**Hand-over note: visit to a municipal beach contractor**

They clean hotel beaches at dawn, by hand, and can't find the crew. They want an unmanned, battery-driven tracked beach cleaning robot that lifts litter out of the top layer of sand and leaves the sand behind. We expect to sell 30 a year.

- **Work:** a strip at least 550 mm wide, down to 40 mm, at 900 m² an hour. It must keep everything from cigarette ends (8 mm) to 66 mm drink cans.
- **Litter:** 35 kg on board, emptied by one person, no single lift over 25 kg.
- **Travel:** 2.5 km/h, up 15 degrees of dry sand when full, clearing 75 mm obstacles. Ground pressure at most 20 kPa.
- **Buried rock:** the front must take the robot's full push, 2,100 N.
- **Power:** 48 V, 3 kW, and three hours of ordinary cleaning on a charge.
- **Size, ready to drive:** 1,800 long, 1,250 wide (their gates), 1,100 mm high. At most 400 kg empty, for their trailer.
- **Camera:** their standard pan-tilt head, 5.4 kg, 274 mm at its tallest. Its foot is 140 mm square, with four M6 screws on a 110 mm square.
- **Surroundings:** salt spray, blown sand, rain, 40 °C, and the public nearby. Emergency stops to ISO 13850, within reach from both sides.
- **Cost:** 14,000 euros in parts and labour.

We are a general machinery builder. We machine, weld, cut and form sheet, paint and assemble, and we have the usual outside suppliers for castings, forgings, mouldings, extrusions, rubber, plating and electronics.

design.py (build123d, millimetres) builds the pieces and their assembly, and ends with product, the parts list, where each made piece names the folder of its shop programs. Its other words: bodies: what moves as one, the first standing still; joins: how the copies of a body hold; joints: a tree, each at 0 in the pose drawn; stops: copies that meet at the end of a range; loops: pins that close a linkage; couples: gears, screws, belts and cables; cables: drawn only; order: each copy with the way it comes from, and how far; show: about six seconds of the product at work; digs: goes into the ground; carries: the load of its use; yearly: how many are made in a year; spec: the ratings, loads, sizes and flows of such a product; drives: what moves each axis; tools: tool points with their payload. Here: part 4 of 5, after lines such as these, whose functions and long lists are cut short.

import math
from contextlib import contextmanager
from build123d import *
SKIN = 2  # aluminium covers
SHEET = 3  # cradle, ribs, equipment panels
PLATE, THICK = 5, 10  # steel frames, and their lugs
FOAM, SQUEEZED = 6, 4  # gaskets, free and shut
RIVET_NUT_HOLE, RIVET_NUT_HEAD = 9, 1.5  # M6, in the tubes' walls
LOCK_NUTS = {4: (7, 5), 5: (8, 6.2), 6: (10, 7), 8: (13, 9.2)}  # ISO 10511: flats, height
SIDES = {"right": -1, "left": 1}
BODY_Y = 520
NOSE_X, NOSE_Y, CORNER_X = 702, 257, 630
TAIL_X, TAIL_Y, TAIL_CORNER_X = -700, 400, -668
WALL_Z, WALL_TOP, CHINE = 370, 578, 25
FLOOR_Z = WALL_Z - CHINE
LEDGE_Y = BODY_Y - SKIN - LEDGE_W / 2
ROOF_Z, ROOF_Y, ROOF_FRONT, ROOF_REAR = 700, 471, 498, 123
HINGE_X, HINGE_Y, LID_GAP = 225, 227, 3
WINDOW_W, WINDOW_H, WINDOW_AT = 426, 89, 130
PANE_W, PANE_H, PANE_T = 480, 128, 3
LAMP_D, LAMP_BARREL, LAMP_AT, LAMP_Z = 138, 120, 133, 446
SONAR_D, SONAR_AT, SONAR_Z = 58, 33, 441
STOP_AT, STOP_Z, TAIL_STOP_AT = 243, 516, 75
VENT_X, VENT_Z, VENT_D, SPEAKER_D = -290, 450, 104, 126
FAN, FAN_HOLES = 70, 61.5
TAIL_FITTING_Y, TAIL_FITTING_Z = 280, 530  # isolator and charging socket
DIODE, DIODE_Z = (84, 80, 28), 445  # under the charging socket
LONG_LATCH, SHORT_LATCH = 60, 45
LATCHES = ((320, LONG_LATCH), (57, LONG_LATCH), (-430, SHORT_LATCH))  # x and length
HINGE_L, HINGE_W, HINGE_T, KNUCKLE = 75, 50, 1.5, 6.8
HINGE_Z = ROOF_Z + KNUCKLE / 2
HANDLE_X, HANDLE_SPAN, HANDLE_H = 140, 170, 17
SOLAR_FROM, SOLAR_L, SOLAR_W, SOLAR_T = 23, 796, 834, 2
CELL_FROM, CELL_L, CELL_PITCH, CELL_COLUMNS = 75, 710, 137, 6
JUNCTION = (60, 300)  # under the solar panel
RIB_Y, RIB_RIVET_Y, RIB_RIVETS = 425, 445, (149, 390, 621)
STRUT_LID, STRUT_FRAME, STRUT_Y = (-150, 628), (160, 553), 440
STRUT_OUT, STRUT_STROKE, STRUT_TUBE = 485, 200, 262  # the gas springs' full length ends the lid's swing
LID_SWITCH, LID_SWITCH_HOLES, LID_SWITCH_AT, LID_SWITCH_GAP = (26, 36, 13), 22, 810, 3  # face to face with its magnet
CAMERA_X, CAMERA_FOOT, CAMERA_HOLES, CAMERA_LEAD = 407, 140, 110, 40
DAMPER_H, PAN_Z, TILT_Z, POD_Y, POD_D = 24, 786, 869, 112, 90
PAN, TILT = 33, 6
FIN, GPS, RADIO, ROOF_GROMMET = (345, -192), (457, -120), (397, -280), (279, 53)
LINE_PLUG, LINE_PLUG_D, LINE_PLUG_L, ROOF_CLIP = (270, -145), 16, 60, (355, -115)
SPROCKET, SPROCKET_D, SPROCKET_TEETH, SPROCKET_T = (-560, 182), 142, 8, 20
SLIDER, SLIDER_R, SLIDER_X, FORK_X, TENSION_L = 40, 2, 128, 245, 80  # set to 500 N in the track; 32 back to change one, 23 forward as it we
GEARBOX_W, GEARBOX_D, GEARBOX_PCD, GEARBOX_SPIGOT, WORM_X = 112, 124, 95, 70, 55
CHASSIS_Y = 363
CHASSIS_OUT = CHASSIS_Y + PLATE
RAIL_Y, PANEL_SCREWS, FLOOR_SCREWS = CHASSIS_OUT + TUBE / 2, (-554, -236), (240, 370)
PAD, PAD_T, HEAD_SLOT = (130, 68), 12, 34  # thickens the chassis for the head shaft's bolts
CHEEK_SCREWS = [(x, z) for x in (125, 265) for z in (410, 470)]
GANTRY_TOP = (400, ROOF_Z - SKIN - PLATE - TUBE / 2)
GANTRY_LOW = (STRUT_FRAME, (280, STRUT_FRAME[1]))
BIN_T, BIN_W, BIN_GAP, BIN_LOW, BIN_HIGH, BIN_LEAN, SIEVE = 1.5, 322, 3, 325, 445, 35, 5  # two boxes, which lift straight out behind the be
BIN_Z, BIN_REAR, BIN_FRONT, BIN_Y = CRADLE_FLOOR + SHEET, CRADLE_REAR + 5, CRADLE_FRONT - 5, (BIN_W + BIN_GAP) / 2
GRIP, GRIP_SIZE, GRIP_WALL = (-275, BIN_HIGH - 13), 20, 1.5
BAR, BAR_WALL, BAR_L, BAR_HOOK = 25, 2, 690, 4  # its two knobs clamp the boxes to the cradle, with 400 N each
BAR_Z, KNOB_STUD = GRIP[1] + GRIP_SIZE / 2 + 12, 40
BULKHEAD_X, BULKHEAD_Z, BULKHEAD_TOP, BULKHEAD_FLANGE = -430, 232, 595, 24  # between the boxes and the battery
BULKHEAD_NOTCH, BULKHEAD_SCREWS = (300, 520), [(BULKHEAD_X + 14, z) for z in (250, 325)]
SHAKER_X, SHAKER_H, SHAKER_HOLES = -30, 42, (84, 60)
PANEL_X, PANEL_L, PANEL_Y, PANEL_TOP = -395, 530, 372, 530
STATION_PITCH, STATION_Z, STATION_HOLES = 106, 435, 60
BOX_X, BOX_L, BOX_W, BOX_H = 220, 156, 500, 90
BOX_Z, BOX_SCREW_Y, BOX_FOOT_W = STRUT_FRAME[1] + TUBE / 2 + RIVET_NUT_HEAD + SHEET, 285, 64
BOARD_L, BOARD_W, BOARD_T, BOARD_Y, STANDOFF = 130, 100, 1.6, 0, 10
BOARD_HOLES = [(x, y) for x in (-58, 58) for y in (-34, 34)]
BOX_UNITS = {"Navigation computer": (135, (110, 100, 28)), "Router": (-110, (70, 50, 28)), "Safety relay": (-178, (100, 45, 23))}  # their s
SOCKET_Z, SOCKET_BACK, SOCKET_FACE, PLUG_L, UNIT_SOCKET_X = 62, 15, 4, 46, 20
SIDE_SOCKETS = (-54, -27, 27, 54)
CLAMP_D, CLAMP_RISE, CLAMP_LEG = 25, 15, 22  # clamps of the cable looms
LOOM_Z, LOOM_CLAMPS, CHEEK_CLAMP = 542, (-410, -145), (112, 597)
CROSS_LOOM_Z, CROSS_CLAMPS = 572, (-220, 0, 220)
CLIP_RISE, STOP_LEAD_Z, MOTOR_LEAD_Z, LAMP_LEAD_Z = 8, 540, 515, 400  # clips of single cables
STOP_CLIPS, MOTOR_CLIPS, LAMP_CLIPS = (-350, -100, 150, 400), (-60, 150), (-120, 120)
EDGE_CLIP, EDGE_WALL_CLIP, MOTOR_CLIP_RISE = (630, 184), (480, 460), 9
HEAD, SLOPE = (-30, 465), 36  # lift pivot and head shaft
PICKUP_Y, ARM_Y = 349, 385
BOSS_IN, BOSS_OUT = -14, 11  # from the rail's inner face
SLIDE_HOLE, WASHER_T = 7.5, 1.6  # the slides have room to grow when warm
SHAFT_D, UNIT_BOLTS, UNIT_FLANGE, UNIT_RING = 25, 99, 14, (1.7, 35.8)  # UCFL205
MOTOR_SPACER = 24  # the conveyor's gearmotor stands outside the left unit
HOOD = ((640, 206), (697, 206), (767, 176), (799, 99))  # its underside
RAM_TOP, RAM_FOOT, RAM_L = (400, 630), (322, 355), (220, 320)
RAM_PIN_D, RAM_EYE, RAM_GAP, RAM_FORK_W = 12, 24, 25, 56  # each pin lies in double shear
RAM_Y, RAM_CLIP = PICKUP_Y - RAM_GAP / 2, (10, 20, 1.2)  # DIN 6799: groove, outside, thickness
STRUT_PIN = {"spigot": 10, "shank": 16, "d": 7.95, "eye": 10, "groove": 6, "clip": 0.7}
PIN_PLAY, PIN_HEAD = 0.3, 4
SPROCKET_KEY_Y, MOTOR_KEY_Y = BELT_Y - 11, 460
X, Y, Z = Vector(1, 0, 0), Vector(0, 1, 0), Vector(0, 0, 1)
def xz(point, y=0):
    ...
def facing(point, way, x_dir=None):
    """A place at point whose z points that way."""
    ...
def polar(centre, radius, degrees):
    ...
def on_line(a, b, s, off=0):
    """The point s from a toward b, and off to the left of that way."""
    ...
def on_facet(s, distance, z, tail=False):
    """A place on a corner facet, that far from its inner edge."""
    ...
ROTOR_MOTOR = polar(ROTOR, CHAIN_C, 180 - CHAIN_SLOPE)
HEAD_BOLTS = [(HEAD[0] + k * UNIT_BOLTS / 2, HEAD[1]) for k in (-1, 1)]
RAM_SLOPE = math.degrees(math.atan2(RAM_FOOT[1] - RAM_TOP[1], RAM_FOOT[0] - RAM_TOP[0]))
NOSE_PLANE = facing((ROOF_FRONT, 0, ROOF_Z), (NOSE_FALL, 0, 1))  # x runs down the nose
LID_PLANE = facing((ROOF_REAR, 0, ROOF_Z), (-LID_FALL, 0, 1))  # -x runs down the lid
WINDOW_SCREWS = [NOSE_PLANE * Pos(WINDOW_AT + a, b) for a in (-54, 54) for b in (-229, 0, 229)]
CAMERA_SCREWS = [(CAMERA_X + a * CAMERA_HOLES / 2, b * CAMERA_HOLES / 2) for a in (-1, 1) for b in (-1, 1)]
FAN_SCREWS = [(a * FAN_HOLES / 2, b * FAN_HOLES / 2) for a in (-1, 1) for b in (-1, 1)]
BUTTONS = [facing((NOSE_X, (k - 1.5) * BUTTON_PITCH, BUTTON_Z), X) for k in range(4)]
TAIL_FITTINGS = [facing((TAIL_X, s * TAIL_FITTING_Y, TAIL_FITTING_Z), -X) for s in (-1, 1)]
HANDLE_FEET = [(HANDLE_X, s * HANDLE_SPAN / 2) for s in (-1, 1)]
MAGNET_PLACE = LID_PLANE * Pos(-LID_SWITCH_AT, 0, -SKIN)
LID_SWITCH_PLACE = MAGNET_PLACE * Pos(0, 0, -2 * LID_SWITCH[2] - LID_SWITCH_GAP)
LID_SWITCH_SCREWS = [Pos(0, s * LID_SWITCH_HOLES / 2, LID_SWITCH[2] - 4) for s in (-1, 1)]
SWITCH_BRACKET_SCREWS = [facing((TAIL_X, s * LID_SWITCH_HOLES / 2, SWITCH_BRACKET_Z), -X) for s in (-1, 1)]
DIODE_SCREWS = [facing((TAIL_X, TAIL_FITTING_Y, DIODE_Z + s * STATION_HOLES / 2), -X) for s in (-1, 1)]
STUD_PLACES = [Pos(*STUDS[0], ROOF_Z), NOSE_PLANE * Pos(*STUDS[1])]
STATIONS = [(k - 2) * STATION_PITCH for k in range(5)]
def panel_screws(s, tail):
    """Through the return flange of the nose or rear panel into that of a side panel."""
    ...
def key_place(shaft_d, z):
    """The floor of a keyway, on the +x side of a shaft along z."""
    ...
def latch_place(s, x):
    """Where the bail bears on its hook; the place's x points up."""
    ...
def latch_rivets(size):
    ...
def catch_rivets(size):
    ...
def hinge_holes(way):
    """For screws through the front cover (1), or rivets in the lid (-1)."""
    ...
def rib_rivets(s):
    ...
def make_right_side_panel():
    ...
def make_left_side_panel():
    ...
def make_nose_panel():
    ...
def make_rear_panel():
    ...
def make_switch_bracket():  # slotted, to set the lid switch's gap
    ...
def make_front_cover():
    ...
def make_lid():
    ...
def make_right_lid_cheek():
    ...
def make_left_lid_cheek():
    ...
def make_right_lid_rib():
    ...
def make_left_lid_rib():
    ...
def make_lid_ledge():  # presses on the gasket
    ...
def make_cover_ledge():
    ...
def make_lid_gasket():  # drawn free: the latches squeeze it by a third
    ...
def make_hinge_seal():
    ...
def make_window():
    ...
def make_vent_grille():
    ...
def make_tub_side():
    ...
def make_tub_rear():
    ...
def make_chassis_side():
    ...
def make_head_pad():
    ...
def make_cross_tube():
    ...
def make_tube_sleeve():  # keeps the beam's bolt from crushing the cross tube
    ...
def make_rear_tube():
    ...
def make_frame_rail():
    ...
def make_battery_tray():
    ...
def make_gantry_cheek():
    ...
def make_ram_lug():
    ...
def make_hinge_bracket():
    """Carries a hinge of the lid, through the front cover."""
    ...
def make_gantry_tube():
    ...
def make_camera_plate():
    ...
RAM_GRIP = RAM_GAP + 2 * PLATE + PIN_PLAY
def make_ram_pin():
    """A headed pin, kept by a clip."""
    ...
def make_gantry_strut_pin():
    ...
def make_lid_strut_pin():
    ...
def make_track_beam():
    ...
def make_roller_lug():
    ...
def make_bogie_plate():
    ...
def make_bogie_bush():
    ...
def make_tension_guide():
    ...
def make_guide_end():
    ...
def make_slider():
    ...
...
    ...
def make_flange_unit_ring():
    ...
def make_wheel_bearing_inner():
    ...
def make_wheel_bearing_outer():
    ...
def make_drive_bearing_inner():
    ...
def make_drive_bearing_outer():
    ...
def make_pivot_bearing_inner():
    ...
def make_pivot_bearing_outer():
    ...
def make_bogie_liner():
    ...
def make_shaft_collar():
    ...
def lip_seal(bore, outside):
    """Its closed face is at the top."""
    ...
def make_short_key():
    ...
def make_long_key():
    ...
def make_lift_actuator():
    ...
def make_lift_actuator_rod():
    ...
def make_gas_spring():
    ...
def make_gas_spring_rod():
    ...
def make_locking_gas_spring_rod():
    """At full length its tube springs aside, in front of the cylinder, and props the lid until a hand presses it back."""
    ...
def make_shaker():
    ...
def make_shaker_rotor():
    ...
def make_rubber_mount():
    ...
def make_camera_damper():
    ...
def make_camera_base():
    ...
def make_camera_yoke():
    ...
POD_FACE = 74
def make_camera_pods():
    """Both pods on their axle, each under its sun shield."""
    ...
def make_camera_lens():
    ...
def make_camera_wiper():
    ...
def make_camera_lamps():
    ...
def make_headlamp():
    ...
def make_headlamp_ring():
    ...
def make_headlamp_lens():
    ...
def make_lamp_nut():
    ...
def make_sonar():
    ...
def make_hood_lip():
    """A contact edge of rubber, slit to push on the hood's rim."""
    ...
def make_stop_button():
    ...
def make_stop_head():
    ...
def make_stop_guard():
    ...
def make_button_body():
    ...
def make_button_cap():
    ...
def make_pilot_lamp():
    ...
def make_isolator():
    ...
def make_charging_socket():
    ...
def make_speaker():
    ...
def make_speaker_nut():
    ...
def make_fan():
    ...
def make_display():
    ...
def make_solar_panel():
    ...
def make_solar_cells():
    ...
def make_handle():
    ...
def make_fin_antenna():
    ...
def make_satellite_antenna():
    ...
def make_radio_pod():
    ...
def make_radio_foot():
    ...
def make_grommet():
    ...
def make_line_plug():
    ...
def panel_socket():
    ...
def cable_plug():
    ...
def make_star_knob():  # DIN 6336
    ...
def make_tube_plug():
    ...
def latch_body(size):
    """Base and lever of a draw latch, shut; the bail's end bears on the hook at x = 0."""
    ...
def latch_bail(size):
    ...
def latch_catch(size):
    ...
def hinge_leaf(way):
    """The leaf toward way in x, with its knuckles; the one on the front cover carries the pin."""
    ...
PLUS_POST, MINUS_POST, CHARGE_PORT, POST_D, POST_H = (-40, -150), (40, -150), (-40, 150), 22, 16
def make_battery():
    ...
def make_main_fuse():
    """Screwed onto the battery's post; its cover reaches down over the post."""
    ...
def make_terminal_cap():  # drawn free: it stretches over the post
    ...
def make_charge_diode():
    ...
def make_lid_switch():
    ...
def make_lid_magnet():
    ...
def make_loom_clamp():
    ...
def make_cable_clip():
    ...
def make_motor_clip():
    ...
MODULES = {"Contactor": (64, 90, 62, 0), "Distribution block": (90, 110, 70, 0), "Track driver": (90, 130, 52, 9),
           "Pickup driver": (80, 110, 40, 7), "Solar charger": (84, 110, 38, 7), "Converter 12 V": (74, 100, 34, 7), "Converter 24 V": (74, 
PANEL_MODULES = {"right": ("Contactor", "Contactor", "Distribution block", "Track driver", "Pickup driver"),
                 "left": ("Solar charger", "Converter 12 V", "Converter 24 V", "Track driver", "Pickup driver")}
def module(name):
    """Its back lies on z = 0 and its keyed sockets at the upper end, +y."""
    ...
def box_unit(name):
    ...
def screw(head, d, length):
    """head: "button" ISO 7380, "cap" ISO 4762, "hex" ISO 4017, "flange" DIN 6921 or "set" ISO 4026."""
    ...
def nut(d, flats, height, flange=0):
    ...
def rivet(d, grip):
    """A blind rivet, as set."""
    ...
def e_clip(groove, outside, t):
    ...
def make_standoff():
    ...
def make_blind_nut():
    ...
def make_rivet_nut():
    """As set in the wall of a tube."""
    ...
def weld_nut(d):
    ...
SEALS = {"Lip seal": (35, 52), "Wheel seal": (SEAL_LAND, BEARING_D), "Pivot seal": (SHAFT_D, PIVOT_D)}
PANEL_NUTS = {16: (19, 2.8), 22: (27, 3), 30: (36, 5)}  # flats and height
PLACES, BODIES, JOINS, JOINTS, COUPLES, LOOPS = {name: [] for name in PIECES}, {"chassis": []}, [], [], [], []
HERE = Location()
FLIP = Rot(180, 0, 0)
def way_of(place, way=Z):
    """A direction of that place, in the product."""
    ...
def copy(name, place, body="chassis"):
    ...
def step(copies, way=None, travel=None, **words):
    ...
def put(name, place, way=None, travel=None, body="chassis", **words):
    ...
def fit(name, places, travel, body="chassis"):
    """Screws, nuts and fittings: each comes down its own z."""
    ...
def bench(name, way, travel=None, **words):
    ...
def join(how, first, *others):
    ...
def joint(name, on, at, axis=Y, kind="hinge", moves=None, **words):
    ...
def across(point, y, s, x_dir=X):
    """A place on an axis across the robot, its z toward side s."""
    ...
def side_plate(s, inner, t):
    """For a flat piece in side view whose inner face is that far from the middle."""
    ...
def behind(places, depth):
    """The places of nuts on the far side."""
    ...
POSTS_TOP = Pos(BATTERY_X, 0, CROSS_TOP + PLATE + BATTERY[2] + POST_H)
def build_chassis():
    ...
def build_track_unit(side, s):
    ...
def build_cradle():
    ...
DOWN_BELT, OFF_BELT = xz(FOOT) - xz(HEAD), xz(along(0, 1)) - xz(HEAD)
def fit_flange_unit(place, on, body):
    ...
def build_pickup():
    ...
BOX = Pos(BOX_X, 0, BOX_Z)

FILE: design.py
def build_gantry():
    with bench("gantry", Z, 130):
        cheeks = [put("Gantry cheek", side_plate(-1, CHASSIS_OUT, PLATE))]
        tubes = step([copy("Gantry tube", Pos(xz(p))) for p in (GANTRY_TOP, *GANTRY_LOW)], Y, 20)
        cheeks.append(put("Gantry cheek", side_plate(1, CHASSIS_OUT, PLATE), Y, 20))
        plate = put("Camera plate", Pos(0, 0, ROOF_Z - SKIN - PLATE), Z, 20)
        join("weld", plate, *fit("Weld nut M6", [Pos(*p, ROOF_Z - SKIN - PLATE) * FLIP for p in CAMERA_SCREWS], 15))
        join("weld", tubes[0], plate, *fit("Hinge bracket", [Pos(0, s * HINGE_Y, ROOF_Z - SKIN - PLATE) for s in (-1, 1)], 20))
        for s, cheek in zip((-1, 1), cheeks):
            lugs = step([copy("Ram lug", Pos(xz(RAM_TOP)) * side_plate(s, y, PLATE)) for y in (PICKUP_Y - RAM_GAP - PLATE, PICKUP_Y)], -Z, 60)
            join("weld", tubes[0], *lugs)
            join("weld", cheek, *tubes, *fit("Gantry strut pin", [across(STRUT_FRAME, s * (CHASSIS_OUT + PLATE), s)], 10))
        fit("Rivet nut", [BOX * p * Pos(0, 0, -SHEET - RIVET_NUT_HEAD) for p in BOX_SCREWS], 15)
        clamps = [across(CHEEK_CLAMP, s * CHASSIS_OUT, -s, -Z) for s in (-1, 1)]
        fit("Loom clamp", clamps, 10)
        fit("Screw M5x8", [p * Pos(CLAMP_LEG, 0, SKIN) for p in clamps], 40)
    fit("Screw M8x16", [across(p, s * (CHASSIS_OUT + PLATE), s) for s in (-1, 1) for p in CHEEK_SCREWS], 20)


def build_head_drive():
    ears = CHASSIS_OUT + PAD_T + UNIT_FLANGE
    for s in (-1, 1):
        fit("Pivot spacer", [across(HEAD, s * (PICKUP_Y + BOSS_OUT), s)], 160, "conveyor")
        fit_flange_unit(across(HEAD, s * (CHASSIS_OUT + PAD_T), s), "chassis", "conveyor")
    fit("Flange bolt M12x30", [across(p, -ears, -1) for p in HEAD_BOLTS], 35)
    fit("Long key", [across(HEAD, 0, 1, DOWN_BELT) * key_place(SHAFT_D, MOTOR_KEY_Y)], 10, "conveyor")
    fit("Motor spacer", [across(p, ears, 1) for p in HEAD_BOLTS], 30)
    y = ears + MOTOR_SPACER
    output = across(HEAD, y, -1, DOWN_BELT)
    step([copy("Conveyor gearmotor", across(HEAD, y, -1)), copy("Conveyor gearmotor output", output, "conveyor")], Y, 110)
    fit("Set screw M6x8", [output * OUTPUT_GRUB * Pos(0, 0, 1.5)], 10, "conveyor")
    fit("Cap screw M12x65", [across(p, y + 12, 1) for p in HEAD_BOLTS], 70)


def fit_strut(name, piece, a, b, y, on, to, lengths, **way_in):
    """A telescopic unit between the pins at a (on one body) and b (on the other)."""
    line = (xz(b) - xz(a)).normalized()
    case, rod = [facing(xz(p, y), line, Y.cross(line)) for p in (a, b)]
    step([copy(piece, case, f"{name} case"), copy(f"{piece} rod", rod, name)], **way_in)
    joint(f"{name} swing", on, xz(a, y), moves=f"{name} case", range=[-80, 80])
    joint(name, f"{name} case", xz(a, y), line, "slide", range=[length - math.dist(a, b) for length in lengths])
    LOOPS.append({"between": [name, to], "at": list(xz(b, y)), "axis": list(Y)})


def build_rams():
    for side, s in SIDES.items():  # each is dropped into its fork, and swung back between its lugs
        lean = 10
        fit_strut(f"{side} ram", "Lift actuator", RAM_TOP, RAM_FOOT, s * RAM_Y, "chassis", "pickup", RAM_L,
                  turn={"at": list(xz(RAM_FOOT)), "axis": list(Y), "angle": lean}, path=[list(xz(polar((0, 0), -40, RAM_SLOPE - lean))), [0, -120 * s, 0], [400, 0, 0]])
        for point, body in ((RAM_TOP, "chassis"), (RAM_FOOT, f"{side} ram")):
            place = across(point, s * (PICKUP_Y - RAM_GAP - PLATE), s, -X)
            put("Ram pin", place, -s * Y, 45, body)
            put("Ram clip", place * Pos(0, 0, RAM_GRIP), -X, 20, body)


def build_electronics_box():
    sockets = {kind: [BOX * p for key, p in SOCKETS.items() if SOCKET_KINDS.get(key, "Signal") == kind] for kind in ("Signal", "Power", "Antenna")}
    with bench("electronics", None, path=[[0, 0, 10], [-200, 0, 0], [0, 0, 200]]):
        box = put("Electronics box", BOX)
        join("weld", box, *step([copy("Box foot", BOX * Pos(0, 0, -SHEET) * Rot(0, 0, turn)) for turn in (0, 180)], -Z, 15))
        join("press", box, *step([copy("Standoff", BOX * p) for p in STANDOFFS], -Z, 15))
        join("press", box, *fit("Blind nut", behind([BOX * p for p in box_lid_screws(BOX_W / 2)], SKIN), 10))
        for kind, places in sockets.items():
            fit(f"{kind} socket", places, 20)
            fit("Panel nut M16", behind(places, SKIN), 16)
        put("Controller board", BOX * BOARD_PLACE, Z, 100)
        fit("Screw M3x5", [BOX * BOARD_PLACE * Pos(*p, BOARD_T) for p in BOARD_HOLES], 10)
        for name, (y, _) in BOX_UNITS.items():
            put(name, BOX * Pos(0, y, STANDOFF), Z, 100)
        fit("Screw M3x5", [BOX * p for name in BOX_UNITS for p in box_unit_screws(name)], 10)
    fit("Screw M6x16", [BOX * p for p in BOX_SCREWS], 20)
    with bench("box lid", None, path=[[0, 0, 17], [-200, 0, 0], [0, 0, 200]]):
        join("glue", put("Box lid", BOX * BOX_LID), put("Box gasket", BOX * BOX_LID * Pos(0, 0, -SKIN - FOAM), -Z, 30))
    fit("Screw M4x8", [BOX * p for p in box_lid_screws(BOX_W / 2 + SKIN + 0.2)], 12)  # put in with the lid pressed down
    for kind, places in sockets.items():
        fit(f"{kind} plug", [p * Pos(0, 0, SOCKET_FACE) for p in places], 12)


def build_litter_boxes():
    for side, s in SIDES.items():
        middle = Pos(0, s * BIN_Y)
        with bench(f"{side} litter box", Z, 450):
            box, handle = put("Litter box", middle), put("Box handle", middle * Pos(xz(GRIP)), Z, 30)
            for k in (-1, 1):
                join("weld", put("Litter box end", middle * side_plate(k, BIN_W / 2 - BIN_T, BIN_T), k * Y, 10), box, handle)
        join("rests", box, "Cradle-1")
    with bench("clamp bar", None, path=[[0, 0, -BAR_HOOK - 1], [-50, 0, 0], [0, 0, 200]]):
        tube = put("Clamp bar", Pos(GRIP[0], 0, BAR_Z + BAR / 2))
        join("weld", tube, *fit("Weld nut M8", [Pos(GRIP[0], s * BIN_Y, BAR_Z) * FLIP for s in (-1, 1)], 15))
    fit("Star knob", [Pos(GRIP[0], s * BIN_Y, GRIP[1] + GRIP_SIZE / 2 + KNOB_STUD) for s in (-1, 1)], 45)


def fit_panel_part(names, place, nut_name, depth):
    parts = step([copy(name, place) for name in names], way_of(place), depth + 5)
    fit(nut_name, behind([place], SKIN), depth + 5)
    return parts


def lamp_place(s):
    return on_facet(s, LAMP_AT, LAMP_Z)


def sonar_place(s):
    return on_facet(s, SONAR_AT, SONAR_Z)


def stop_place(s, tail):
    return on_facet(s, TAIL_STOP_AT if tail else STOP_AT, STOP_Z, tail)


def vent_place(s):
    return facing((VENT_X, s * BODY_Y, VENT_Z), s * Y)


def build_side(side, s):
    with bench(f"{side} side", s * Y, 280):
        panel = put(f"{side.title()} side panel", HERE)
        join("glue", *fit_panel_part(["Headlamp", "Headlamp ring", "Headlamp lens"], lamp_place(s), "Lamp nut", 58))  # bonded by the lamp's maker
        fit_panel_part(["Sonar"], sonar_place(s), "Panel nut M30", 40)
        for tail in (False, True):
            fit("Stop guard", [stop_place(s, tail)], 10)
            fit_panel_part(["Stop button", "Stop head"], stop_place(s, tail), "Panel nut M22", 48)
        if s > 0:
            fit_panel_part(["Speaker"], vent_place(s), "Speaker nut", 44)
            join("glue", panel, *fit("Cable clip", [across(EDGE_WALL_CLIP, BODY_Y - SKIN, -1)], 10))
        else:
            put("Fan", vent_place(s) * Pos(0, 0, -SKIN - 25), Y, 30)
            fit("Vent grille", [vent_place(s)], 10)
            fit("Screw M4x12", [vent_place(s) * Pos(*p, SKIN) for p in FAN_SCREWS], 15)
        join("glue", panel, put("Lid gasket", Pos(0, s * LEDGE_Y, WALL_TOP), Z, 10))
        for name, z, clips in (("Cable clip", STOP_LEAD_Z, STOP_CLIPS), ("Motor clip", MOTOR_LEAD_Z, MOTOR_CLIPS)):
            join("glue", panel, *fit(name, [across((x, z), s * (BODY_Y - SKIN), -s, Z) for x in clips], 10))
    fit("Screw M6x16", [Pos(x, s * RAIL_Y, FLOOR_Z + SKIN) for x in FLOOR_SCREWS], 20)
    own = Pos(PANEL_X, s * PANEL_Y) * Rot(0, 0, 90 - 90 * s)
    with bench(f"{side} equipment", Z, 240):
        put("Equipment panel", own)
        for name, x in zip(PANEL_MODULES[side], STATIONS):
            fit(name, [own * facing((s * x, SHEET, STATION_Z), Y, -X)], 40)
        fit("Screw M5x10", [own * facing((x, 0, STATION_Z + k * STATION_HOLES / 2), -Y) for x in STATIONS for k in (-1, 1)], 15)
        clamps = [across((x, LOOM_Z), s * PANEL_Y, -s, -Z) for x in LOOM_CLAMPS]
        fit("Loom clamp", clamps, 10)
        screws = [p * Pos(CLAMP_LEG, 0, SKIN) for p in clamps]
        fit("Screw M5x12", screws, 40)
        fit("Lock nut M5", behind(screws, SKIN + SHEET), 10)
    fit("Screw M6x20", [Pos(x, s * RAIL_Y, FLOOR_Z + SKIN + SHEET) for x in PANEL_SCREWS], 25)


def build_ends():
    with bench("nose", X, 60):
        nose = put("Nose panel", HERE)
        join("glue", nose, *fit("Cable clip", [facing((NOSE_X - SKIN, y, LAMP_LEAD_Z), -X, Z) for y in LAMP_CLIPS], 10))
        for names, place in zip((["Pilot lamp"], *[["Button body", f"{cap} cap"] for cap in ("Green", "Blue", "Steel")]), BUTTONS):
            fit_panel_part(names, place, "Panel nut M22", 38)
    with bench("tail", -X, 60):
        put("Rear panel", HERE)
        for name, place in zip(("Isolator", "Charging socket"), TAIL_FITTINGS):
            fit_panel_part([name], place, "Panel nut M30", 42)
        fit("Charge diode", [facing((TAIL_X + SKIN, TAIL_FITTING_Y, DIODE_Z), X, Y)], 10)
        fit("Screw M5x10", DIODE_SCREWS, 15)
        put("Switch bracket", HERE, X, 20)
        fit("Screw M4x10", SWITCH_BRACKET_SCREWS, 15)
        fit("Lock nut M4", behind(SWITCH_BRACKET_SCREWS, 2 * SKIN), 40)
        fit("Lid switch", [LID_SWITCH_PLACE], 10)
        screws = [LID_SWITCH_PLACE * p for p in LID_SWITCH_SCREWS]
        fit("Screw M4x20", screws, 25)
        fit("Lock nut M4", behind(screws, LID_SWITCH_SCREWS[0].position.Z + SKIN), 11)
    screws = [p for s in (-1, 1) for tail in (False, True) for p in panel_screws(s, tail)]
    fit("Screw M6x16", screws, 18)
    for p in behind(screws, 2 * SKIN):
        put("Lock nut M6", p, path=[list(way_of(p) * 14), [-70 if p.position.X > 0 else 10, 0, 0], [0, 0, 300]])


def latch_name(size):
    return "Long" if size == LONG_LATCH else "Short"


def fit_catches(latches, body):
    for s in (-1, 1):
        for x, size in latches:
            fit(f"{latch_name(size)} catch", [latch_place(s, x)], 10, body)
            fit("Latch rivet", [latch_place(s, x) * p for p in catch_rivets(size)], 10, body)


PAN_PLACE = Pos(CAMERA_X, 0, PAN_Z) * Rot(0, 0, PAN)
TILT_PLACE = PAN_PLACE * Pos(0, 0, TILT_Z - PAN_Z) * Rot(0, TILT, 0)


def build_front_cover():
    with bench("front cover", Z, 200):
        cover, pane = put("Front cover", HERE), NOSE_PLANE * Pos(WINDOW_AT, 0, -SKIN - PANE_T)
        join("weld", cover, *step([copy("Cover ledge", Pos(0, s * LEDGE_Y, WALL_TOP + SQUEEZED)) for s in (-1, 1)], -Z, 15))
        join("glue", cover, put("Window", pane, -way_of(pane), 10))  # bedded in silicone
        put("Display", pane, -way_of(pane), 10)
        fit("Screw M3x10", WINDOW_SCREWS, 15)
        fit_catches(LATCHES[:1], "chassis")
        fit("Screw M4x8", STUD_PLACES, 12)
        fit("Lock nut M4", behind(STUD_PLACES, SKIN), 10)
        join("glue", cover, put("Hinge seal", Pos(0, 0, ROOF_Z - 2 * SKIN), -Z, 10), *fit("Cable clip", [Pos(*ROOF_CLIP, ROOF_Z) * Rot(0, 0, 90)], 10),
             put("Line plug", facing((*LINE_PLUG, ROOF_Z + LINE_PLUG_D / 2), Y), Z, 10))
        fit("Grommet", [Pos(*ROOF_GROMMET, ROOF_Z), Pos(CAMERA_X + CAMERA_LEAD, 0, ROOF_Z)], 10)  # filled with silicone round their leads
        radio = step([copy(name, Pos(*RADIO, ROOF_Z)) for name in ("Radio foot", "Radio pod")], Z, 10)
        join("glue", cover, radio[0], put("Fin antenna", Pos(*FIN, ROOF_Z), Z, 10), put("Satellite antenna", Pos(*GPS, ROOF_Z), Z, 10))
    foot, face = Pos(CAMERA_X, 0, ROOF_Z), lambda s: TILT_PLACE * facing((POD_FACE, s * POD_Y, 0), X)
    step([copy("Camera damper", foot), copy("Camera base", foot * Pos(0, 0, DAMPER_H)), copy("Camera yoke", PAN_PLACE, "pan"), copy("Camera pods", TILT_PLACE, "tilt"),
          copy("Camera lens", face(-1), "tilt"), copy("Camera wiper", face(-1), "tilt"), copy("Camera lamps", face(1), "tilt")], Z, 80)
    for x, y in CAMERA_SCREWS:
        put("Screw M6x45", Pos(x, y, ROOF_Z + DAMPER_H + 7), path=[[0, 0, 47], [4 * (x - CAMERA_X), 4 * y, 0], [0, 0, 200]])
    joint("pan", "chassis", PAN_PLACE.position, Z, range=[-177 - PAN, 178 - PAN])
    joint("tilt", "pan", TILT_PLACE.position, -way_of(TILT_PLACE, Y), range=[TILT - 90, TILT + 90])


def lid_swing():
    """Degrees from shut until the gas springs are at their full length."""
    a, b = [math.dist(p, (HINGE_X, HINGE_Z)) for p in (STRUT_FRAME, STRUT_LID)]
    opening = lambda c: math.degrees(math.acos((a * a + b * b - c * c) / (2 * a * b)))
    return opening(STRUT_OUT) - opening(math.dist(STRUT_FRAME, STRUT_LID))


LID_OPEN, BAIL_OPEN = lid_swing(), 60


def build_lid():
    with bench("lid", Z, 150):
        lid = put("Lid", HERE, body="lid")
        cheeks = [put(f"{side.title()} lid cheek", HERE, s * Y, 30, "lid") for side, s in SIDES.items()]
        join("weld", lid, *cheeks)
        for s, cheek in zip((-1, 1), cheeks):
            join("weld", cheek, put("Lid ledge", Pos(0, s * LEDGE_Y, WALL_TOP + SQUEEZED), -Z, 15, "lid"))
        join("glue", lid, put("Lid magnet", MAGNET_PLACE, -way_of(LID_PLANE), 20, "lid"))
        fit_catches(LATCHES[1:], "lid")
        for side, s in SIDES.items():
            with bench(f"{side} rib", -Z, 80):
                join("weld", put(f"{side.title()} lid rib", HERE, body="lid"), *fit("Lid strut pin", [across(STRUT_LID, s * (RIB_Y + SHEET), s)], 10, "lid"))
        fit("Rib rivet", rib_rivets(-1) + rib_rivets(1), 12, "lid")
        cells = [copy("Solar cells", LID_PLANE * Pos(-CELL_FROM - CELL_L / 2, (k - (CELL_COLUMNS - 1) / 2) * CELL_PITCH, SOLAR_T), "lid") for k in range(CELL_COLUMNS)]
        join("glue", step([copy("Solar panel", LID_PLANE, "lid"), *cells], way_of(LID_PLANE), 25)[0], lid, *cells)
        put("Handle", Pos(HANDLE_X, 0, ROOF_Z), Z, 10, "lid")
        fit("Screw M4x8", behind([Pos(*p, ROOF_Z) for p in HANDLE_FEET], SKIN), 12, "lid")
    for s in (-1, 1):
        place = Pos(HINGE_X, s * HINGE_Y, ROOF_Z)
        step([copy("Hinge pin leaf", place), copy("Hinge lid leaf", place, "lid")], Z, 10)
    fit("Screw M4x10", hinge_holes(1), 12)
    fit("Hinge rivet", hinge_holes(-1), 12, "lid")
    lifted = {name: [0, 0, 400] for name in BODIES["lid"]}
    for (side, s), piece in zip(SIDES.items(), ("Gas spring", "Locking gas spring")):
        fit_strut(f"{side} gas spring", piece, STRUT_LID, STRUT_FRAME, s * STRUT_Y, "lid", "chassis", (STRUT_OUT - STRUT_STROKE, STRUT_OUT),
                  path=[[0, 16 * s, 0], [0, 0, 100], [0, 200 * s, 0]], aside=lifted)
        for point, body in ((STRUT_FRAME, "chassis"), (STRUT_LID, "lid")):
            put("Strut clip", across(point, s * (STRUT_Y + STRUT_PIN["eye"] / 2 + PIN_PLAY), s, -X), -X, 15, body)
    bails = {}
    for side, s in SIDES.items():
        for where, (x, size) in zip(("front", "middle", "rear"), LATCHES):
            place, name, kind = latch_place(s, x), f"{side} {where} bail", latch_name(size)
            parts = step([copy(f"{kind} latch", place), copy(f"{kind} latch bail", place, name)], s * Y, 20)
            fit("Latch rivet", [place * p for p in latch_rivets(size)], 20)
            catch = next(f"{kind} catch-{k + 1}" for k, p in enumerate(PLACES[f"{kind} catch"]) if (p.position - place.position).length < 1)
            joint(name, "chassis", (place * Pos(-22 * size / 60, 0, 5)).position, -way_of(place, Y), range=[0, BAIL_OPEN], holds_by=[parts[1], catch])
            if where != "front":
                bails[name] = BAIL_OPEN
    joint("lid", "chassis", (HINGE_X, 0, HINGE_Z), range=[0, LID_OPEN], after=bails, holds_by=["Gas spring-1", "Gas spring rod-1"])


build_chassis()
for side, s in SIDES.items():
    build_track_unit(side, s)
build_cradle()
with bench("pickup", Z, 550):
    build_pickup()
build_gantry()
build_head_drive()
build_rams()
build_electronics_box()
build_litter_boxes()
for side, s in SIDES.items():
    build_side(side, s)
build_ends()
build_front_cover()
build_lid()


def placed(name, piece):
    return [place * piece for place in PLACES[name]]


if __name__ == "__main__":
    assembly = Compound(children=[
        *placed("Right side panel", make_right_side_panel()),  # Right side panel
        *placed("Left side panel", make_left_side_panel()),  # Left side panel
        *placed("Nose panel", make_nose_panel()),  # Nose panel
        *placed("Rear panel", make_rear_panel()),  # Rear panel
        *placed("Front cover", make_front_cover()),  # Front cover
        *placed("Lid", make_lid()),  # Lid
        *placed("Right lid cheek", make_right_lid_cheek()),  # Right lid cheek
        *placed("Left lid cheek", make_left_lid_cheek()),  # Left lid cheek
        *placed("Lid ledge", make_lid_ledge()),  # Lid ledge
        *placed("Cover ledge", make_cover_ledge()),  # Cover ledge
        *placed("Vent grille", make_vent_grille()),  # Vent grille
        *placed("Tub side", make_tub_side()),  # Tub side
        *placed("Tub rear", make_tub_rear()),  # Tub rear
        *placed("Equipment panel", make_equipment_panel()),  # Equipment panel
        *placed("Electronics box", make_electronics_box()),  # Electronics box
        *placed("Box foot", make_box_foot()),  # Box foot
        *placed("Box lid", make_box_lid()),  # Box lid
        *placed("Bulkhead", make_bulkhead()),  # Bulkhead
        *placed("Chute", make_chute()),  # Chute
        *placed("Switch bracket", make_switch_bracket()),  # Switch bracket
        *placed("Hood", make_hood()),  # Hood
        *placed("Guard plate", make_guard_plate()),  # Guard plate
        *placed("Guard band", make_guard_band()),  # Guard band
        *placed("Chassis side", make_chassis_side()),  # Chassis side
        *placed("Head pad", make_head_pad()),  # Head pad
        *placed("Cross tube", make_cross_tube()),  # Cross tube
        *placed("Tube sleeve", make_tube_sleeve()),  # Tube sleeve
        *placed("Rear tube", make_rear_tube()),  # Rear tube
        *placed("Frame rail", make_frame_rail()),  # Frame rail
        *placed("Battery tray", make_battery_tray()),  # Battery tray
        *placed("Gantry cheek", make_gantry_cheek()),  # Gantry cheek
        *placed("Gantry tube", make_gantry_tube()),  # Gantry tube
        *placed("Camera plate", make_camera_plate()),  # Camera plate
        *placed("Ram lug", make_ram_lug()),  # Ram lug
        *placed("Gantry strut pin", make_gantry_strut_pin()),  # Gantry strut pin
        *placed("Track beam", make_track_beam()),  # Track beam
        *placed("Roller lug", make_roller_lug()),  # Roller lug
        *placed("Bogie plate", make_bogie_plate()),  # Bogie plate
        *placed("Tension guide", make_tension_guide()),  # Tension guide
        *placed("Guide end", make_guide_end()),  # Guide end
        *placed("Slider", make_slider()),  # Slider
        *placed("Fork web", make_fork_web()),  # Fork web
        *placed("Fork leg", make_fork_leg()),  # Fork leg
        *placed("Sprocket hub", make_sprocket_hub()),  # Sprocket hub
        *placed("Pickup rail", make_pickup_rail()),  # Pickup rail
        *placed("Ram fork", make_ram_fork()),  # Ram fork
        *placed("Chain cover", make_chain_cover()),  # Chain cover
        *placed("Pivot boss", make_pivot_boss()),  # Pivot boss
        *placed("Cradle", make_cradle()),  # Cradle
        *placed("Clamp bar", make_clamp_bar()),  # Clamp bar
        *placed("Rod collar", make_rod_collar()),  # Rod collar
        *placed("Arm spacer", make_arm_spacer()),  # Arm spacer
        *placed("Right arm", make_right_arm()),  # Right arm
        *placed("Left arm", make_left_arm()),  # Left arm
        *placed("Guard post", make_guard_post()),  # Guard post
        *placed("Right lid rib", make_right_lid_rib()),  # Right lid rib
        *placed("Left lid rib", make_left_lid_rib()),  # Left lid rib
        *placed("Lid strut pin", make_lid_strut_pin()),  # Lid strut pin
        *placed("Bearing housing", make_bearing_housing()),  # Bearing housing
        *placed("End washer", make_end_washer()),  # End washer
        *placed("Motor spacer", make_motor_spacer()),  # Motor spacer
        *placed("Ram pin", make_ram_pin()),  # Ram pin
        *placed("Hinge bracket", make_hinge_bracket()),  # Hinge bracket
        *placed("Entry plate", make_entry_plate()),  # Entry plate
        *placed("Skid", make_skid()),  # Skid
        *placed("Track sprocket", make_track_sprocket()),  # Track sprocket
        *placed("Drive shaft", make_drive_shaft()),  # Drive shaft

        *placed("Wheel axle", make_wheel_axle()),  # Wheel axle
        *placed("Bogie axle", make_bogie_axle()),  # Bogie axle
        *placed("Idler axle", make_idler_axle()),  # Idler axle
        *placed("Wheel collar", make_wheel_collar()),  # Wheel collar
        *placed("Bogie collar", make_bogie_collar()),  # Bogie collar
        *placed("Bogie bush", make_bogie_bush()),  # Bogie bush
        *placed("Tie bar", make_tie_bar()),  # Tie bar
        *placed("Cross rod", make_cross_rod()),  # Cross rod
        *placed("Head shaft", make_head_shaft()),  # Head shaft
        *placed("Foot shaft", make_foot_shaft()),  # Foot shaft
        *placed("Rotor shaft", make_rotor_shaft()),  # Rotor shaft
        *placed("Pivot spacer", make_pivot_spacer()),  # Pivot spacer
        *placed("Rotor disc", make_rotor_disc()),  # Rotor disc
        *placed("Litter box", make_litter_box()),  # Litter box
        *placed("Litter box end", make_litter_box_end()),  # Litter box end
        *placed("Box handle", make_box_handle()),  # Box handle
        *placed("Road wheel", make_road_wheel()),  # Road wheel
        *placed("Idler", make_idler()),  # Idler
        *placed("Top roller", make_top_roller()),  # Top roller
        *placed("Star spacer", make_star_spacer()),  # Star spacer
        *placed("Belt slide", make_belt_slide()),  # Belt slide
        *placed("Belt runner", make_belt_runner()),  # Belt runner
        *placed("Window", make_window()),  # Window
        *placed("Hinge seal", make_hinge_seal()),  # Hinge seal
        *placed("Finger star", make_finger_star()),  # Finger star
        *placed("Lid gasket", make_lid_gasket()),  # Lid gasket
        *placed("Box gasket", make_box_gasket()),  # Box gasket
        *placed("Controller board", make_controller_board()),  # Controller board
        *placed("Track", make_track()),  # Track
        *placed("Track gearmotor", make_track_gearmotor()),  # Track gearmotor
        *placed("Track gearmotor output", make_track_gearmotor_output()),  # Track gearmotor output
        *placed("Conveyor gearmotor", make_conveyor_gearmotor()),  # Conveyor gearmotor
        *placed("Conveyor gearmotor output", make_conveyor_gearmotor_output()),  # Conveyor gearmotor output
        *placed("Rotor gearmotor", make_rotor_gearmotor()),  # Rotor gearmotor
        *placed("Rotor gearmotor output", make_rotor_gearmotor_output()),  # Rotor gearmotor output
        *placed("Belt sprocket", make_belt_sprocket()),  # Belt sprocket
        *placed("Rotor sprocket", make_rotor_sprocket()),  # Rotor sprocket
        *placed("Motor sprocket", make_motor_sprocket()),  # Motor sprocket
        *placed("Rotor chain", make_rotor_chain()),  # Rotor chain
        *placed("Sieve belt", make_sieve_belt()),  # Sieve belt
        *placed("Flange unit", make_flange_unit()),  # Flange unit
        *placed("Flange unit ring", make_flange_unit_ring()),  # Flange unit ring
        *placed("Grease cap", make_grease_cap()),  # Grease cap
        *placed("Drive bearing inner", make_drive_bearing_inner()),  # Drive bearing inner
        *placed("Drive bearing outer", make_drive_bearing_outer()),  # Drive bearing outer
        *placed("Pivot bearing inner", make_pivot_bearing_inner()),  # Pivot bearing inner
        *placed("Pivot bearing outer", make_pivot_bearing_outer()),  # Pivot bearing outer
        *placed("Lip seal", lip_seal(*SEALS["Lip seal"])),  # Lip seal
        *placed("Wheel seal", lip_seal(*SEALS["Wheel seal"])),  # Wheel seal
        *placed("Pivot seal", lip_seal(*SEALS["Pivot seal"])),  # Pivot seal
        *placed("Bogie liner", make_bogie_liner()),  # Bogie liner
        *placed("Shaft collar", make_shaft_collar()),  # Shaft collar
        *placed("Star knob", make_star_knob()),  # Star knob
        *placed("Short key", make_short_key()),  # Short key
        *placed("Long key", make_long_key()),  # Long key
        *placed("Lift actuator", make_lift_actuator()),  # Lift actuator
        *placed("Lift actuator rod", make_lift_actuator_rod()),  # Lift actuator rod
        *placed("Gas spring", make_gas_spring()),  # Gas spring
        *placed("Gas spring rod", make_gas_spring_rod()),  # Gas spring rod
        *placed("Locking gas spring", make_gas_spring()),  # Locking gas spring
        *placed("Locking gas spring rod", make_locking_gas_spring_rod()),  # Locking gas spring rod
        *placed("Shaker", make_shaker()),  # Shaker
        *placed("Shaker rotor", make_shaker_rotor()),  # Shaker rotor
        *placed("Rubber mount", make_rubber_mount()),  # Rubber mount
        *placed("Camera damper", make_camera_damper()),  # Camera damper
        *placed("Camera base", make_camera_base()),  # Camera base
        *placed("Camera yoke", make_camera_yoke()),  # Camera yoke
        *placed("Camera pods", make_camera_pods()),  # Camera pods
        *placed("Camera lens", make_camera_lens()),  # Camera lens
        *placed("Camera wiper", make_camera_wiper()),  # Camera wiper
        *placed("Camera lamps", make_camera_lamps()),  # Camera lamps
        *placed("Headlamp", make_headlamp()),  # Headlamp
        *placed("Headlamp ring", make_headlamp_ring()),  # Headlamp ring
        *placed("Headlamp lens", make_headlamp_lens()),  # Headlamp lens
        *placed("Lamp nut", make_lamp_nut()),  # Lamp nut
        *placed("Sonar", make_sonar()),  # Sonar
        *placed("Hood lip", make_hood_lip()),  # Hood lip
        *placed("Stop button", make_stop_button()),  # Stop button
        *placed("Stop head", make_stop_head()),  # Stop head
        *placed("Stop guard", make_stop_guard()),  # Stop guard
        *placed("Button body", make_button_body()),  # Button body
        *placed("Green cap", make_button_cap()),  # Green cap
        *placed("Blue cap", make_button_cap()),  # Blue cap
        *placed("Steel cap", make_button_cap()),  # Steel cap
        *placed("Pilot lamp", make_pilot_lamp()),  # Pilot lamp
        *placed("Isolator", make_isolator()),  # Isolator
        *placed("Charging socket", make_charging_socket()),  # Charging socket
        *placed("Speaker", make_speaker()),  # Speaker
        *placed("Speaker nut", make_speaker_nut()),  # Speaker nut
        *placed("Fan", make_fan()),  # Fan
        *placed("Display", make_display()),  # Display
        *placed("Solar panel", make_solar_panel()),  # Solar panel
        *placed("Solar cells", make_solar_cells()),  # Solar cells
        *placed("Handle", make_handle()),  # Handle
        *placed("Fin antenna", make_fin_antenna()),  # Fin antenna
        *placed("Satellite antenna", make_satellite_antenna()),  # Satellite antenna
        *placed("Radio pod", make_radio_pod()),  # Radio pod
        *placed("Radio foot", make_radio_foot()),  # Radio foot
        *placed("Grommet", make_grommet()),  # Grommet
        *placed("Line plug", make_line_plug()),  # Line plug
        *placed("Signal socket", panel_socket()),  # Signal socket
        *placed("Signal plug", cable_plug()),  # Signal plug
        *placed("Power socket", panel_socket()),  # Power socket
        *placed("Power plug", cable_plug()),  # Power plug
        *placed("Antenna socket", panel_socket()),  # Antenna socket
        *placed("Antenna plug", cable_plug()),  # Antenna plug
        *placed("Tube plug", make_tube_plug()),  # Tube plug
        *placed("Long latch", latch_body(LONG_LATCH)),  # Long latch
        *placed("Long latch bail", latch_bail(LONG_LATCH)),  # Long latch bail
        *placed("Long catch", latch_catch(LONG_LATCH)),  # Long catch
        *placed("Short latch", latch_body(SHORT_LATCH)),  # Short latch
        *placed("Short latch bail", latch_bail(SHORT_LATCH)),  # Short latch bail
        *placed("Short catch", latch_catch(SHORT_LATCH)),  # Short catch
        *placed("Hinge pin leaf", hinge_leaf(1)),  # Hinge pin leaf
        *placed("Hinge lid leaf", hinge_leaf(-1)),  # Hinge lid leaf
        *placed("Battery", make_battery()),  # Battery
        *placed("Main fuse", make_main_fuse()),  # Main fuse
        *placed("Terminal cap", make_terminal_cap()),  # Terminal cap
        *placed("Charge diode", make_charge_diode()),  # Charge diode
        *placed("Contactor", module("Contactor")),  # Contactor
        *placed("Distribution block", module("Distribution block")),  # Distribution block
        *placed("Track driver", module("Track driver")),  # Track driver
        *placed("Pickup driver", module("Pickup driver")),  # Pickup driver
        *placed("Solar charger", module("Solar charger")),  # Solar charger
        *placed("Converter 12 V", module("Converter 12 V")),  # Converter 12 V
        *placed("Converter 24 V", module("Converter 24 V")),  # Converter 24 V
        *placed("Navigation computer", box_unit("Navigation computer")),  # Navigation computer
        *placed("Router", box_unit("Router")),  # Router
        *placed("Safety relay", box_unit("Safety relay")),  # Safety relay
        *placed("Lid switch", make_lid_switch()),  # Lid switch
        *placed("Lid magnet", make_lid_magnet()),  # Lid magnet
        *placed("Loom clamp", make_loom_clamp()),  # Loom clamp
        *placed("Cable clip", make_cable_clip()),  # Cable clip
        *placed("Motor clip", make_motor_clip()),  # Motor clip
        *placed("Standoff", make_standoff()),  # Standoff
        *placed("Blind nut", make_blind_nut()),  # Blind nut
        *placed("Rivet nut", make_rivet_nut()),  # Rivet nut
        *placed("Weld nut M6", weld_nut(6)),  # Weld nut M6
        *placed("Weld nut M8", weld_nut(8)),  # Weld nut M8
        *placed("Flange bolt M12x25", screw("flange", 12, 25)),  # Flange bolt M12x25
        *placed("Flange bolt M12x30", screw("flange", 12, 30)),  # Flange bolt M12x30
        *placed("Flange bolt M12x35", screw("flange", 12, 35)),  # Flange bolt M12x35
        *placed("Flange bolt M12x60", screw("flange", 12, 60)),  # Flange bolt M12x60
        *placed("Flange nut M12", nut(12, 18, 12, 26)),  # Flange nut M12
        *placed("Panel nut M16", nut(16, *PANEL_NUTS[16])),  # Panel nut M16
        *placed("Panel nut M22", nut(22, *PANEL_NUTS[22])),  # Panel nut M22
        *placed("Panel nut M30", nut(30, *PANEL_NUTS[30])),  # Panel nut M30
        *placed("Latch rivet", rivet(3, 1 + SKIN)),  # Latch rivet
        *placed("Hinge rivet", rivet(4, HINGE_T + SKIN)),  # Hinge rivet
        *placed("Rib rivet", rivet(4, SKIN + SHEET)),  # Rib rivet
        *placed("Wheel bearing inner", make_wheel_bearing_inner()),  # Wheel bearing inner
        *placed("Wheel bearing outer", make_wheel_bearing_outer()),  # Wheel bearing outer
        *placed("Ram clip", e_clip(*RAM_CLIP)),  # Ram clip
        *placed("Strut clip", e_clip(6, 12, 0.7)),  # Strut clip
        *placed("Lock nut M4", nut(4, *LOCK_NUTS[4])),  # Lock nut M4
        *placed("Lock nut M5", nut(5, *LOCK_NUTS[5])),  # Lock nut M5
        *placed("Lock nut M6", nut(6, *LOCK_NUTS[6])),  # Lock nut M6
        *placed("Lock nut M8", nut(8, *LOCK_NUTS[8])),  # Lock nut M8
        *placed("Washer M6", ring(6.4, 12, 0, WASHER_T)),  # Washer M6
        *placed("Nut M16", nut(16, 24, 8)),  # Nut M16
        *placed("Tension screw", screw("hex", 16, TENSION_L)),  # Tension screw
        *placed("Set screw M6x8", screw("set", 6, 8)),  # Set screw M6x8
        *placed("Set screw M6x5", screw("set", 6, 5)),  # Set screw M6x5
        *placed("Set screw M8x8", screw("set", 8, 8)),  # Set screw M8x8
        *placed("Cap screw M8x30", screw("cap", 8, 30)),  # Cap screw M8x30
        *placed("Cap screw M12x65", screw("cap", 12, 65)),  # Cap screw M12x65
        *placed("Screw M3x5", screw("button", 3, 5)),  # Screw M3x5
        *placed("Screw M3x10", screw("button", 3, 10)),  # Screw M3x10
        *placed("Screw M4x8", screw("button", 4, 8)),  # Screw M4x8
        *placed("Screw M4x10", screw("button", 4, 10)),  # Screw M4x10
        *placed("Screw M4x12", screw("button", 4, 12)),  # Screw M4x12
        *placed("Screw M4x20", screw("button", 4, 20)),  # Screw M4x20
        *placed("Screw M5x6", screw("button", 5, 6)),  # Screw M5x6
        *placed("Screw M5x8", screw("button", 5, 8)),  # Screw M5x8
        *placed("Screw M5x10", screw("button", 5, 10)),  # Screw M5x10
        *placed("Screw M5x12", screw("button", 5, 12)),  # Screw M5x12
        *placed("Screw M6x10", screw("button", 6, 10)),  # Screw M6x10
        *placed("Screw M6x12", screw("button", 6, 12)),  # Screw M6x12
        *placed("Screw M6x16", screw("button", 6, 16)),  # Screw M6x16
        *placed("Screw M6x20", screw("button", 6, 20)),  # Screw M6x20
        *placed("Screw M6x40", screw("button", 6, 40)),  # Screw M6x40
        *placed("Screw M6x45", screw("button", 6, 45)),  # Screw M6x45
        *placed("Screw M6x50", screw("button", 6, 50)),  # Screw M6x50
        *placed("Screw M8x16", screw("button", 8, 16)),  # Screw M8x16
        *placed("Screw M8x20", screw("button", 8, 20)),  # Screw M8x20
        *placed("Screw M8x50", screw("button", 8, 50)),  # Screw M8x50
        *placed("Screw M10x16", screw("button", 10, 16)),  # Screw M10x16
        *placed("Screw M10x20", screw("button", 10, 20)),  # Screw M10x20
        *placed("Guard screw", screw("button", 5, 10)),  # Guard screw
    ])


# 48 V, 150 A, in 25 mm2: battery, main fuse on its post, isolator, and from there both to the distribution block's live bus and, through two
#   contactors in series, to its switched bus. With the isolator open nothing feeds either bus.
#   Live bus: both converters, on 20 A and 2 x 2.5 mm2.
#   Switched bus: each of the four drivers on a fuse and a feed of its own, which also carries the CAN pair.
#   Track drivers (50 A peak, fuse 50 A, 2 x 6 mm2): track motors in 3 x 6 mm2, with a second cable for Hall sensors and brake.
#   Pickup drivers (20 A peak, fuse 20 A, 2 x 2.5 mm2): the right one runs the rotor, the left one the conveyor, in 3 x 2.5 mm2 with Hall cores.
# Charging, 30 A in 2 x 4 mm2: socket and solar charger reach the battery's charge port through blocking diodes, so the socket's pins are dead.
# 24 V, 15 A, from its converter to the controller board, which has a fuse for each branch: 4 A headlamps; 1.6 A fan, speaker and contactor coils;
#   0.5 A the nose cable with sonars (RS-485), pilot lamp and the buttons for up and down; 8 A the safety relay, and through its third contact two
#   bridges for the lift actuators (2.8 A each, with their potentiometers) and the shaker's switch. CAN runs to the drivers; the contact edge on
#   the hood has an input, and stops travel and rotor.
# 12 V, 10 A, from its converter to the computer, and from there to router, camera, display, satellite antenna and receiver.
# The four stop buttons, the lid switch and the charging socket's pilot contacts lie in series on both channels of the safety relay. Each contactor's
#   coil has a contact of its own, the third feeds lift and shaker: any of them stops all but the camera head, and the brakes shut. The relay closes
#   again only when the steel start button is pressed and let go; that button is wired to its reset input through both contactors' mirror contacts.
# Every lead to the electronics box ends in a plug outside it.
CABLES = []


def cable(d, points, finish="black rubber", bodies=None):
    """points: the corners of its way, which it rounds at 3.5 diameters; bodies: {corner: body} where that isn't the chassis."""
    points = [Vector(p) for p in points]
    ways = [(b - a).normalized() for a, b in zip(points, points[1:])]
    through = []
    for k, p in enumerate(points):
        u, v = ways[max(k - 1, 0)], ways[min(k, len(ways) - 1)]
        back = 3.5 * d * math.tan(math.radians(u.get_angle(v) / 2))
        through += [[(bodies or {}).get(k, "chassis"), list(q), list(w)] for q, w in ([(p - u * back, u), (p + v * back, v)] if back > 0.5 else [(p, u)])]
    CABLES.append({"d": d, "finish": finish, "through": through})


def socket(side, k, off=0, depth=14):
    """On top of a unit of the equipment panel, off from its middle and that far out from the panel."""
    return Vector(PANEL_X + STATIONS[k] + off, SIDES[side] * (PANEL_Y + SHEET + depth), STATION_Z + MODULES[PANEL_MODULES[side][k]][1] / 2 + 8)


def down_to(end, z):
    return [(end.X, end.Y, z), end]


def up_from(start, z):
    return down_to(start, z)[::-1]


def hop(a, b, z, *via):
    return [*up_from(a, z), *[(x, y, z) for x, y in via], *down_to(b, z)]


def lead(place, depth, off=0, reach=28, up=0):
    """Out of the back of a panel part."""
    return [(place * Pos(up, off, -depth - r)).position for r in (0, reach)]


LANES = ((0, -7), (-6.5, 1), (6.5, 1), (0, 7))  # side by side in a clamp


def loom(s, lane, x, start=None):
    """From the box through the clamps on gantry and equipment panel, back to x; with a start, past the gantry's clamp."""
    y, z = LANES[lane]
    gantry = [(CHEEK_CLAMP[0] + k * 16, s * (CHASSIS_OUT - CLAMP_RISE + y), CHEEK_CLAMP[1] + z) for k in (1, -1)]
    return [*(start or gantry), *[(a, s * (PANEL_Y - CLAMP_RISE + y), LOOM_Z + z) for a in (LOOM_CLAMPS[1] + 50, x)][:1 + (x < LOOM_CLAMPS[1])]]


def crossing(start, x, z):
    """From the distribution block along the bulkhead to the left side, at x and z from the middle of its clamps."""
    x, z = BULKHEAD_X - CLAMP_RISE + x, CROSS_LOOM_Z + z
    return [*up_from(start, z), (x, -BULKHEAD_NOTCH[0] - 12, z), (x, BULKHEAD_NOTCH[0] + 12, z)]


def on_board(x, y):
    return Vector(BOX_X + x, y, BOX_Z + STANDOFF + BOARD_T)


def on_unit(name, x, y):
    return Vector(BOX_X + x * UNIT_SOCKET_X, y, BOX_Z + STANDOFF + BOX_UNITS[name][1][2])


def inner(key, reach=0):
    """The back of one of the box's sockets."""
    return (BOX * SOCKETS[key] * Pos(0, 0, -SOCKET_BACK - reach)).position


def plugged(key, reach):
    """Out of the plug in one of the box's sockets."""
    return [(BOX * SOCKETS[key] * Pos(0, 0, SOCKET_FACE + PLUG_L + r)).position for r in (0, reach)]


def side_plug(s, k, reach):
    return plugged((s, SIDE_SOCKETS[k]), reach)


RED, ORANGE, WALL_LEAD_Y, MOTOR_LEAD_Y = "#a01818 plastic", "#e07818 plastic", BODY_Y - SKIN - CLIP_RISE, BODY_Y - SKIN - MOTOR_CLIP_RISE
SOCKET_LEVEL, BOX_ARCH = BOX_Z + SOCKET_Z, BOX_Z + SOCKET_Z + 14

# The supply
fuse, minus, port = [(POSTS_TOP * Pos(p)).position for p in ((PLUS_POST[0], PLUS_POST[1] - 44, 23), (*MINUS_POST, 12), CHARGE_PORT)]
isolator_x, socket_x = TAIL_X + 42, TAIL_X + 36
cable(11, [fuse, (fuse.X, 6 - TAIL_FITTING_Y, fuse.Z), (isolator_x, 6 - TAIL_FITTING_Y, fuse.Z)], RED)
contactor = socket("right", 0, -10, 36)
cable(11, [(isolator_x, -6 - TAIL_FITTING_Y, 536), (contactor.X, -6 - TAIL_FITTING_Y, 536), *down_to(contactor, 536)], RED)
cable(11, hop(socket("right", 0, 12, 36), socket("right", 1, -14, 36), 528), RED)
cable(11, hop(socket("right", 1, 14, 36), socket("right", 2, -12, 36), 538), RED)
cable(6, hop(socket("right", 0, -10, 52), socket("right", 2, -30, 55), 524), RED)
cable(11, hop(minus, socket("right", 2, -10, 57), 582, (-495, -432)))
cable(14, hop(socket("right", 2, 28), socket("right", 3, 25), 558))
cable(10, hop(socket("right", 2, 28, 57), socket("right", 4, -22, 28), 534, (-270, -436)))
feed = socket("left", 3, 25)
way = crossing(socket("right", 2, -16, 19), 0, -5.4)
cable(14, [*way[:-1], (way[-1][0], feed.Y, way[-1][2]), *down_to(feed, way[-1][2])])
way = crossing(socket("right", 2, 4), 4.6, 5.8)
cable(10, [*way, (way[-1][0], feed.Y, 582), *down_to(socket("left", 4, -22), 582)])
way = crossing(socket("right", 2, -32), -5.2, 6)
cable(8, [*way, *down_to(socket("left", 1, 8), way[-1][2])])
cable(7, hop(socket("left", 1, 22, 24), socket("left", 2, -22, 24), 519))

# Charging
diode = [Vector(TAIL_X + SKIN + DIODE[2] + 8, TAIL_FITTING_Y + k * 26, DIODE_Z) for k in (-1, 0, 1)]
cable(11, [(socket_x, TAIL_FITTING_Y, 526), (-622, TAIL_FITTING_Y, 526), (-622, TAIL_FITTING_Y, DIODE_Z), diode[1]])
cable(11, [diode[0], (-622, diode[0].Y, DIODE_Z), (-622, diode[0].Y, 545), *down_to(port, 545)])
cable(6, [*up_from(socket("left", 0, -26), 538), (-633, diode[2].Y, 538), (-633, diode[2].Y, DIODE_Z), diode[2]])
cable(5, [*lead(LID_PLANE * Pos(-JUNCTION[0], JUNCTION[1]), 16, 0, 24), (190, 335, 672), (200, 400, 650), *loom(1, 1, -560, [(90, 400, 635), (20, 335, 610), (-45, 335, 548)]), *down_to(socket("left", 0, 10), 543)],
      bodies={0: "lid", 1: "lid", 2: "lid"})

# Motors and rams
for side, s in SIDES.items():
    terminals = Vector(SPROCKET[0] - 6, s * (CHASSIS_Y - GEARBOX_W / 2), SPROCKET[1] + 215)
    cable(14, hop(socket(side, 3, -25, 38), terminals + s * 12 * Y, 560, (-375, s * 460), (terminals.X, s * 460)), ORANGE)
    cable(6, hop(socket(side, 3, -5, 38), terminals - s * 12 * Y, 575, (-355, s * 474), (terminals.X, s * 474)))
    case = facing(xz(RAM_TOP, s * RAM_Y), xz(RAM_FOOT) - xz(RAM_TOP), Y.cross(xz(RAM_FOOT) - xz(RAM_TOP)))
    cable(5, [*side_plug(s, 3, 36), *[(case * Pos(24 + r, 0, 40)).position for r in (30, 0)]], bodies={2: f"{side} ram case", 3: f"{side} ram case"})
motor = Vector(ROTOR_MOTOR[0] - WORM_MOTOR[0], -PICKUP_Y - WORM_MOTOR[1], ROTOR_MOTOR[1] + 202)
cable(10, [*up_from(socket("right", 4, 22, 28), 546), (-105, -MOTOR_LEAD_Y, MOTOR_LEAD_Z), (200, -MOTOR_LEAD_Y, MOTOR_LEAD_Z), (340, -470, 455), (motor.X, -410, 515), *down_to(motor, 515)],
      ORANGE, {5: "pickup", 6: "pickup", 7: "pickup"})
motor = Vector(HEAD[0] + 187, CHASSIS_OUT + PAD_T + UNIT_FLANGE + MOTOR_SPACER - WORM_MOTOR[1], HEAD[1] + WORM_MOTOR[0])
cable(10, [*up_from(socket("left", 4, 22, 28), 546), (-105, MOTOR_LEAD_Y, MOTOR_LEAD_Z), (215, MOTOR_LEAD_Y, MOTOR_LEAD_Z), (215, motor.Y, motor.Z), motor], ORANGE)

# From the ends of the box along the equipment panels
cable(8, [*side_plug(1, 0, 53), *loom(1, 3, -320), *down_to(socket("left", 2, 20, 20), 549)])
cable(5, [*side_plug(1, 1, 46), *loom(1, 1, 0)[:2], (-122, 346, 556), (-122, 346, 270), (SHAKER_X, 346, 266.5), (SHAKER_X, 80, 266.5)])
cable(5, [*side_plug(1, 2, 60), *loom(1, 2, -215), (-235, 452, 543), (VENT_X, 452, 520), *lead(vent_place(1), 44, 0, 22)[::-1]])
cable(6, [*plugged((1, 0), 53), *loom(1, 0, -480), *down_to(socket("left", 1, -14), 537)])
cable(6, [*side_plug(-1, 0, 53), *loom(-1, 0, -460), *down_to(socket("right", 1, 10), 537)])
cable(5, hop(socket("right", 1, -14), socket("right", 0, 14), 510))
cable(5, [*side_plug(-1, 1, 60), *loom(-1, 2, -170), *down_to(socket("right", 4, -16), 543)])
cable(5, [*side_plug(-1, 2, 46), *loom(-1, 1, -232), (-232, -470, 550), *down_to(Vector(VENT_X, 14 - BODY_Y, VENT_Z + FAN / 2), 525)])

# The stop loop, the start button and the contact edge
cable(5, [*plugged("stop", 30), (470, -190, 600), (500, -400, 590), *lead(stop_place(-1, False), 48, 5)[::-1]])
for s in (-1, 1):
    ends = [lead(stop_place(s, tail), 48, -5) for tail in (False, True)]
    cable(5, [*ends[0], (450, s * WALL_LEAD_Y, STOP_LEAD_Z), (-540, s * WALL_LEAD_Y, STOP_LEAD_Z), *ends[1][::-1]])
switch = [(LID_SWITCH_PLACE * Pos(0, s * LID_SWITCH[1] / 2, LID_SWITCH[2] / 2)).position for s in (-1, 1)]
cable(5, [*lead(stop_place(-1, True), 48, 5), (-640, -420, 572), (switch[0].X, -340, switch[0].Z), switch[0]])
cable(4, [*lead(stop_place(1, True), 48, 5), (-640, 400, 560), (-644, TAIL_FITTING_Y + 6, 539), (socket_x, TAIL_FITTING_Y + 6, 539)])
cable(4, [(socket_x, TAIL_FITTING_Y - 6, 539), (-645, TAIL_FITTING_Y - 6, 539), (-645, 235, switch[1].Z), (switch[1].X, 170, switch[1].Z), switch[1]])
cable(4, [*plugged("reset", 25), (520, -60, 520), *lead(BUTTONS[3], 34, 0, 70)[::-1]])
lip_end = xz(on_line(HOOD[3], HOOD[2], 0, -SKIN / 2), ARM_Y + 4)
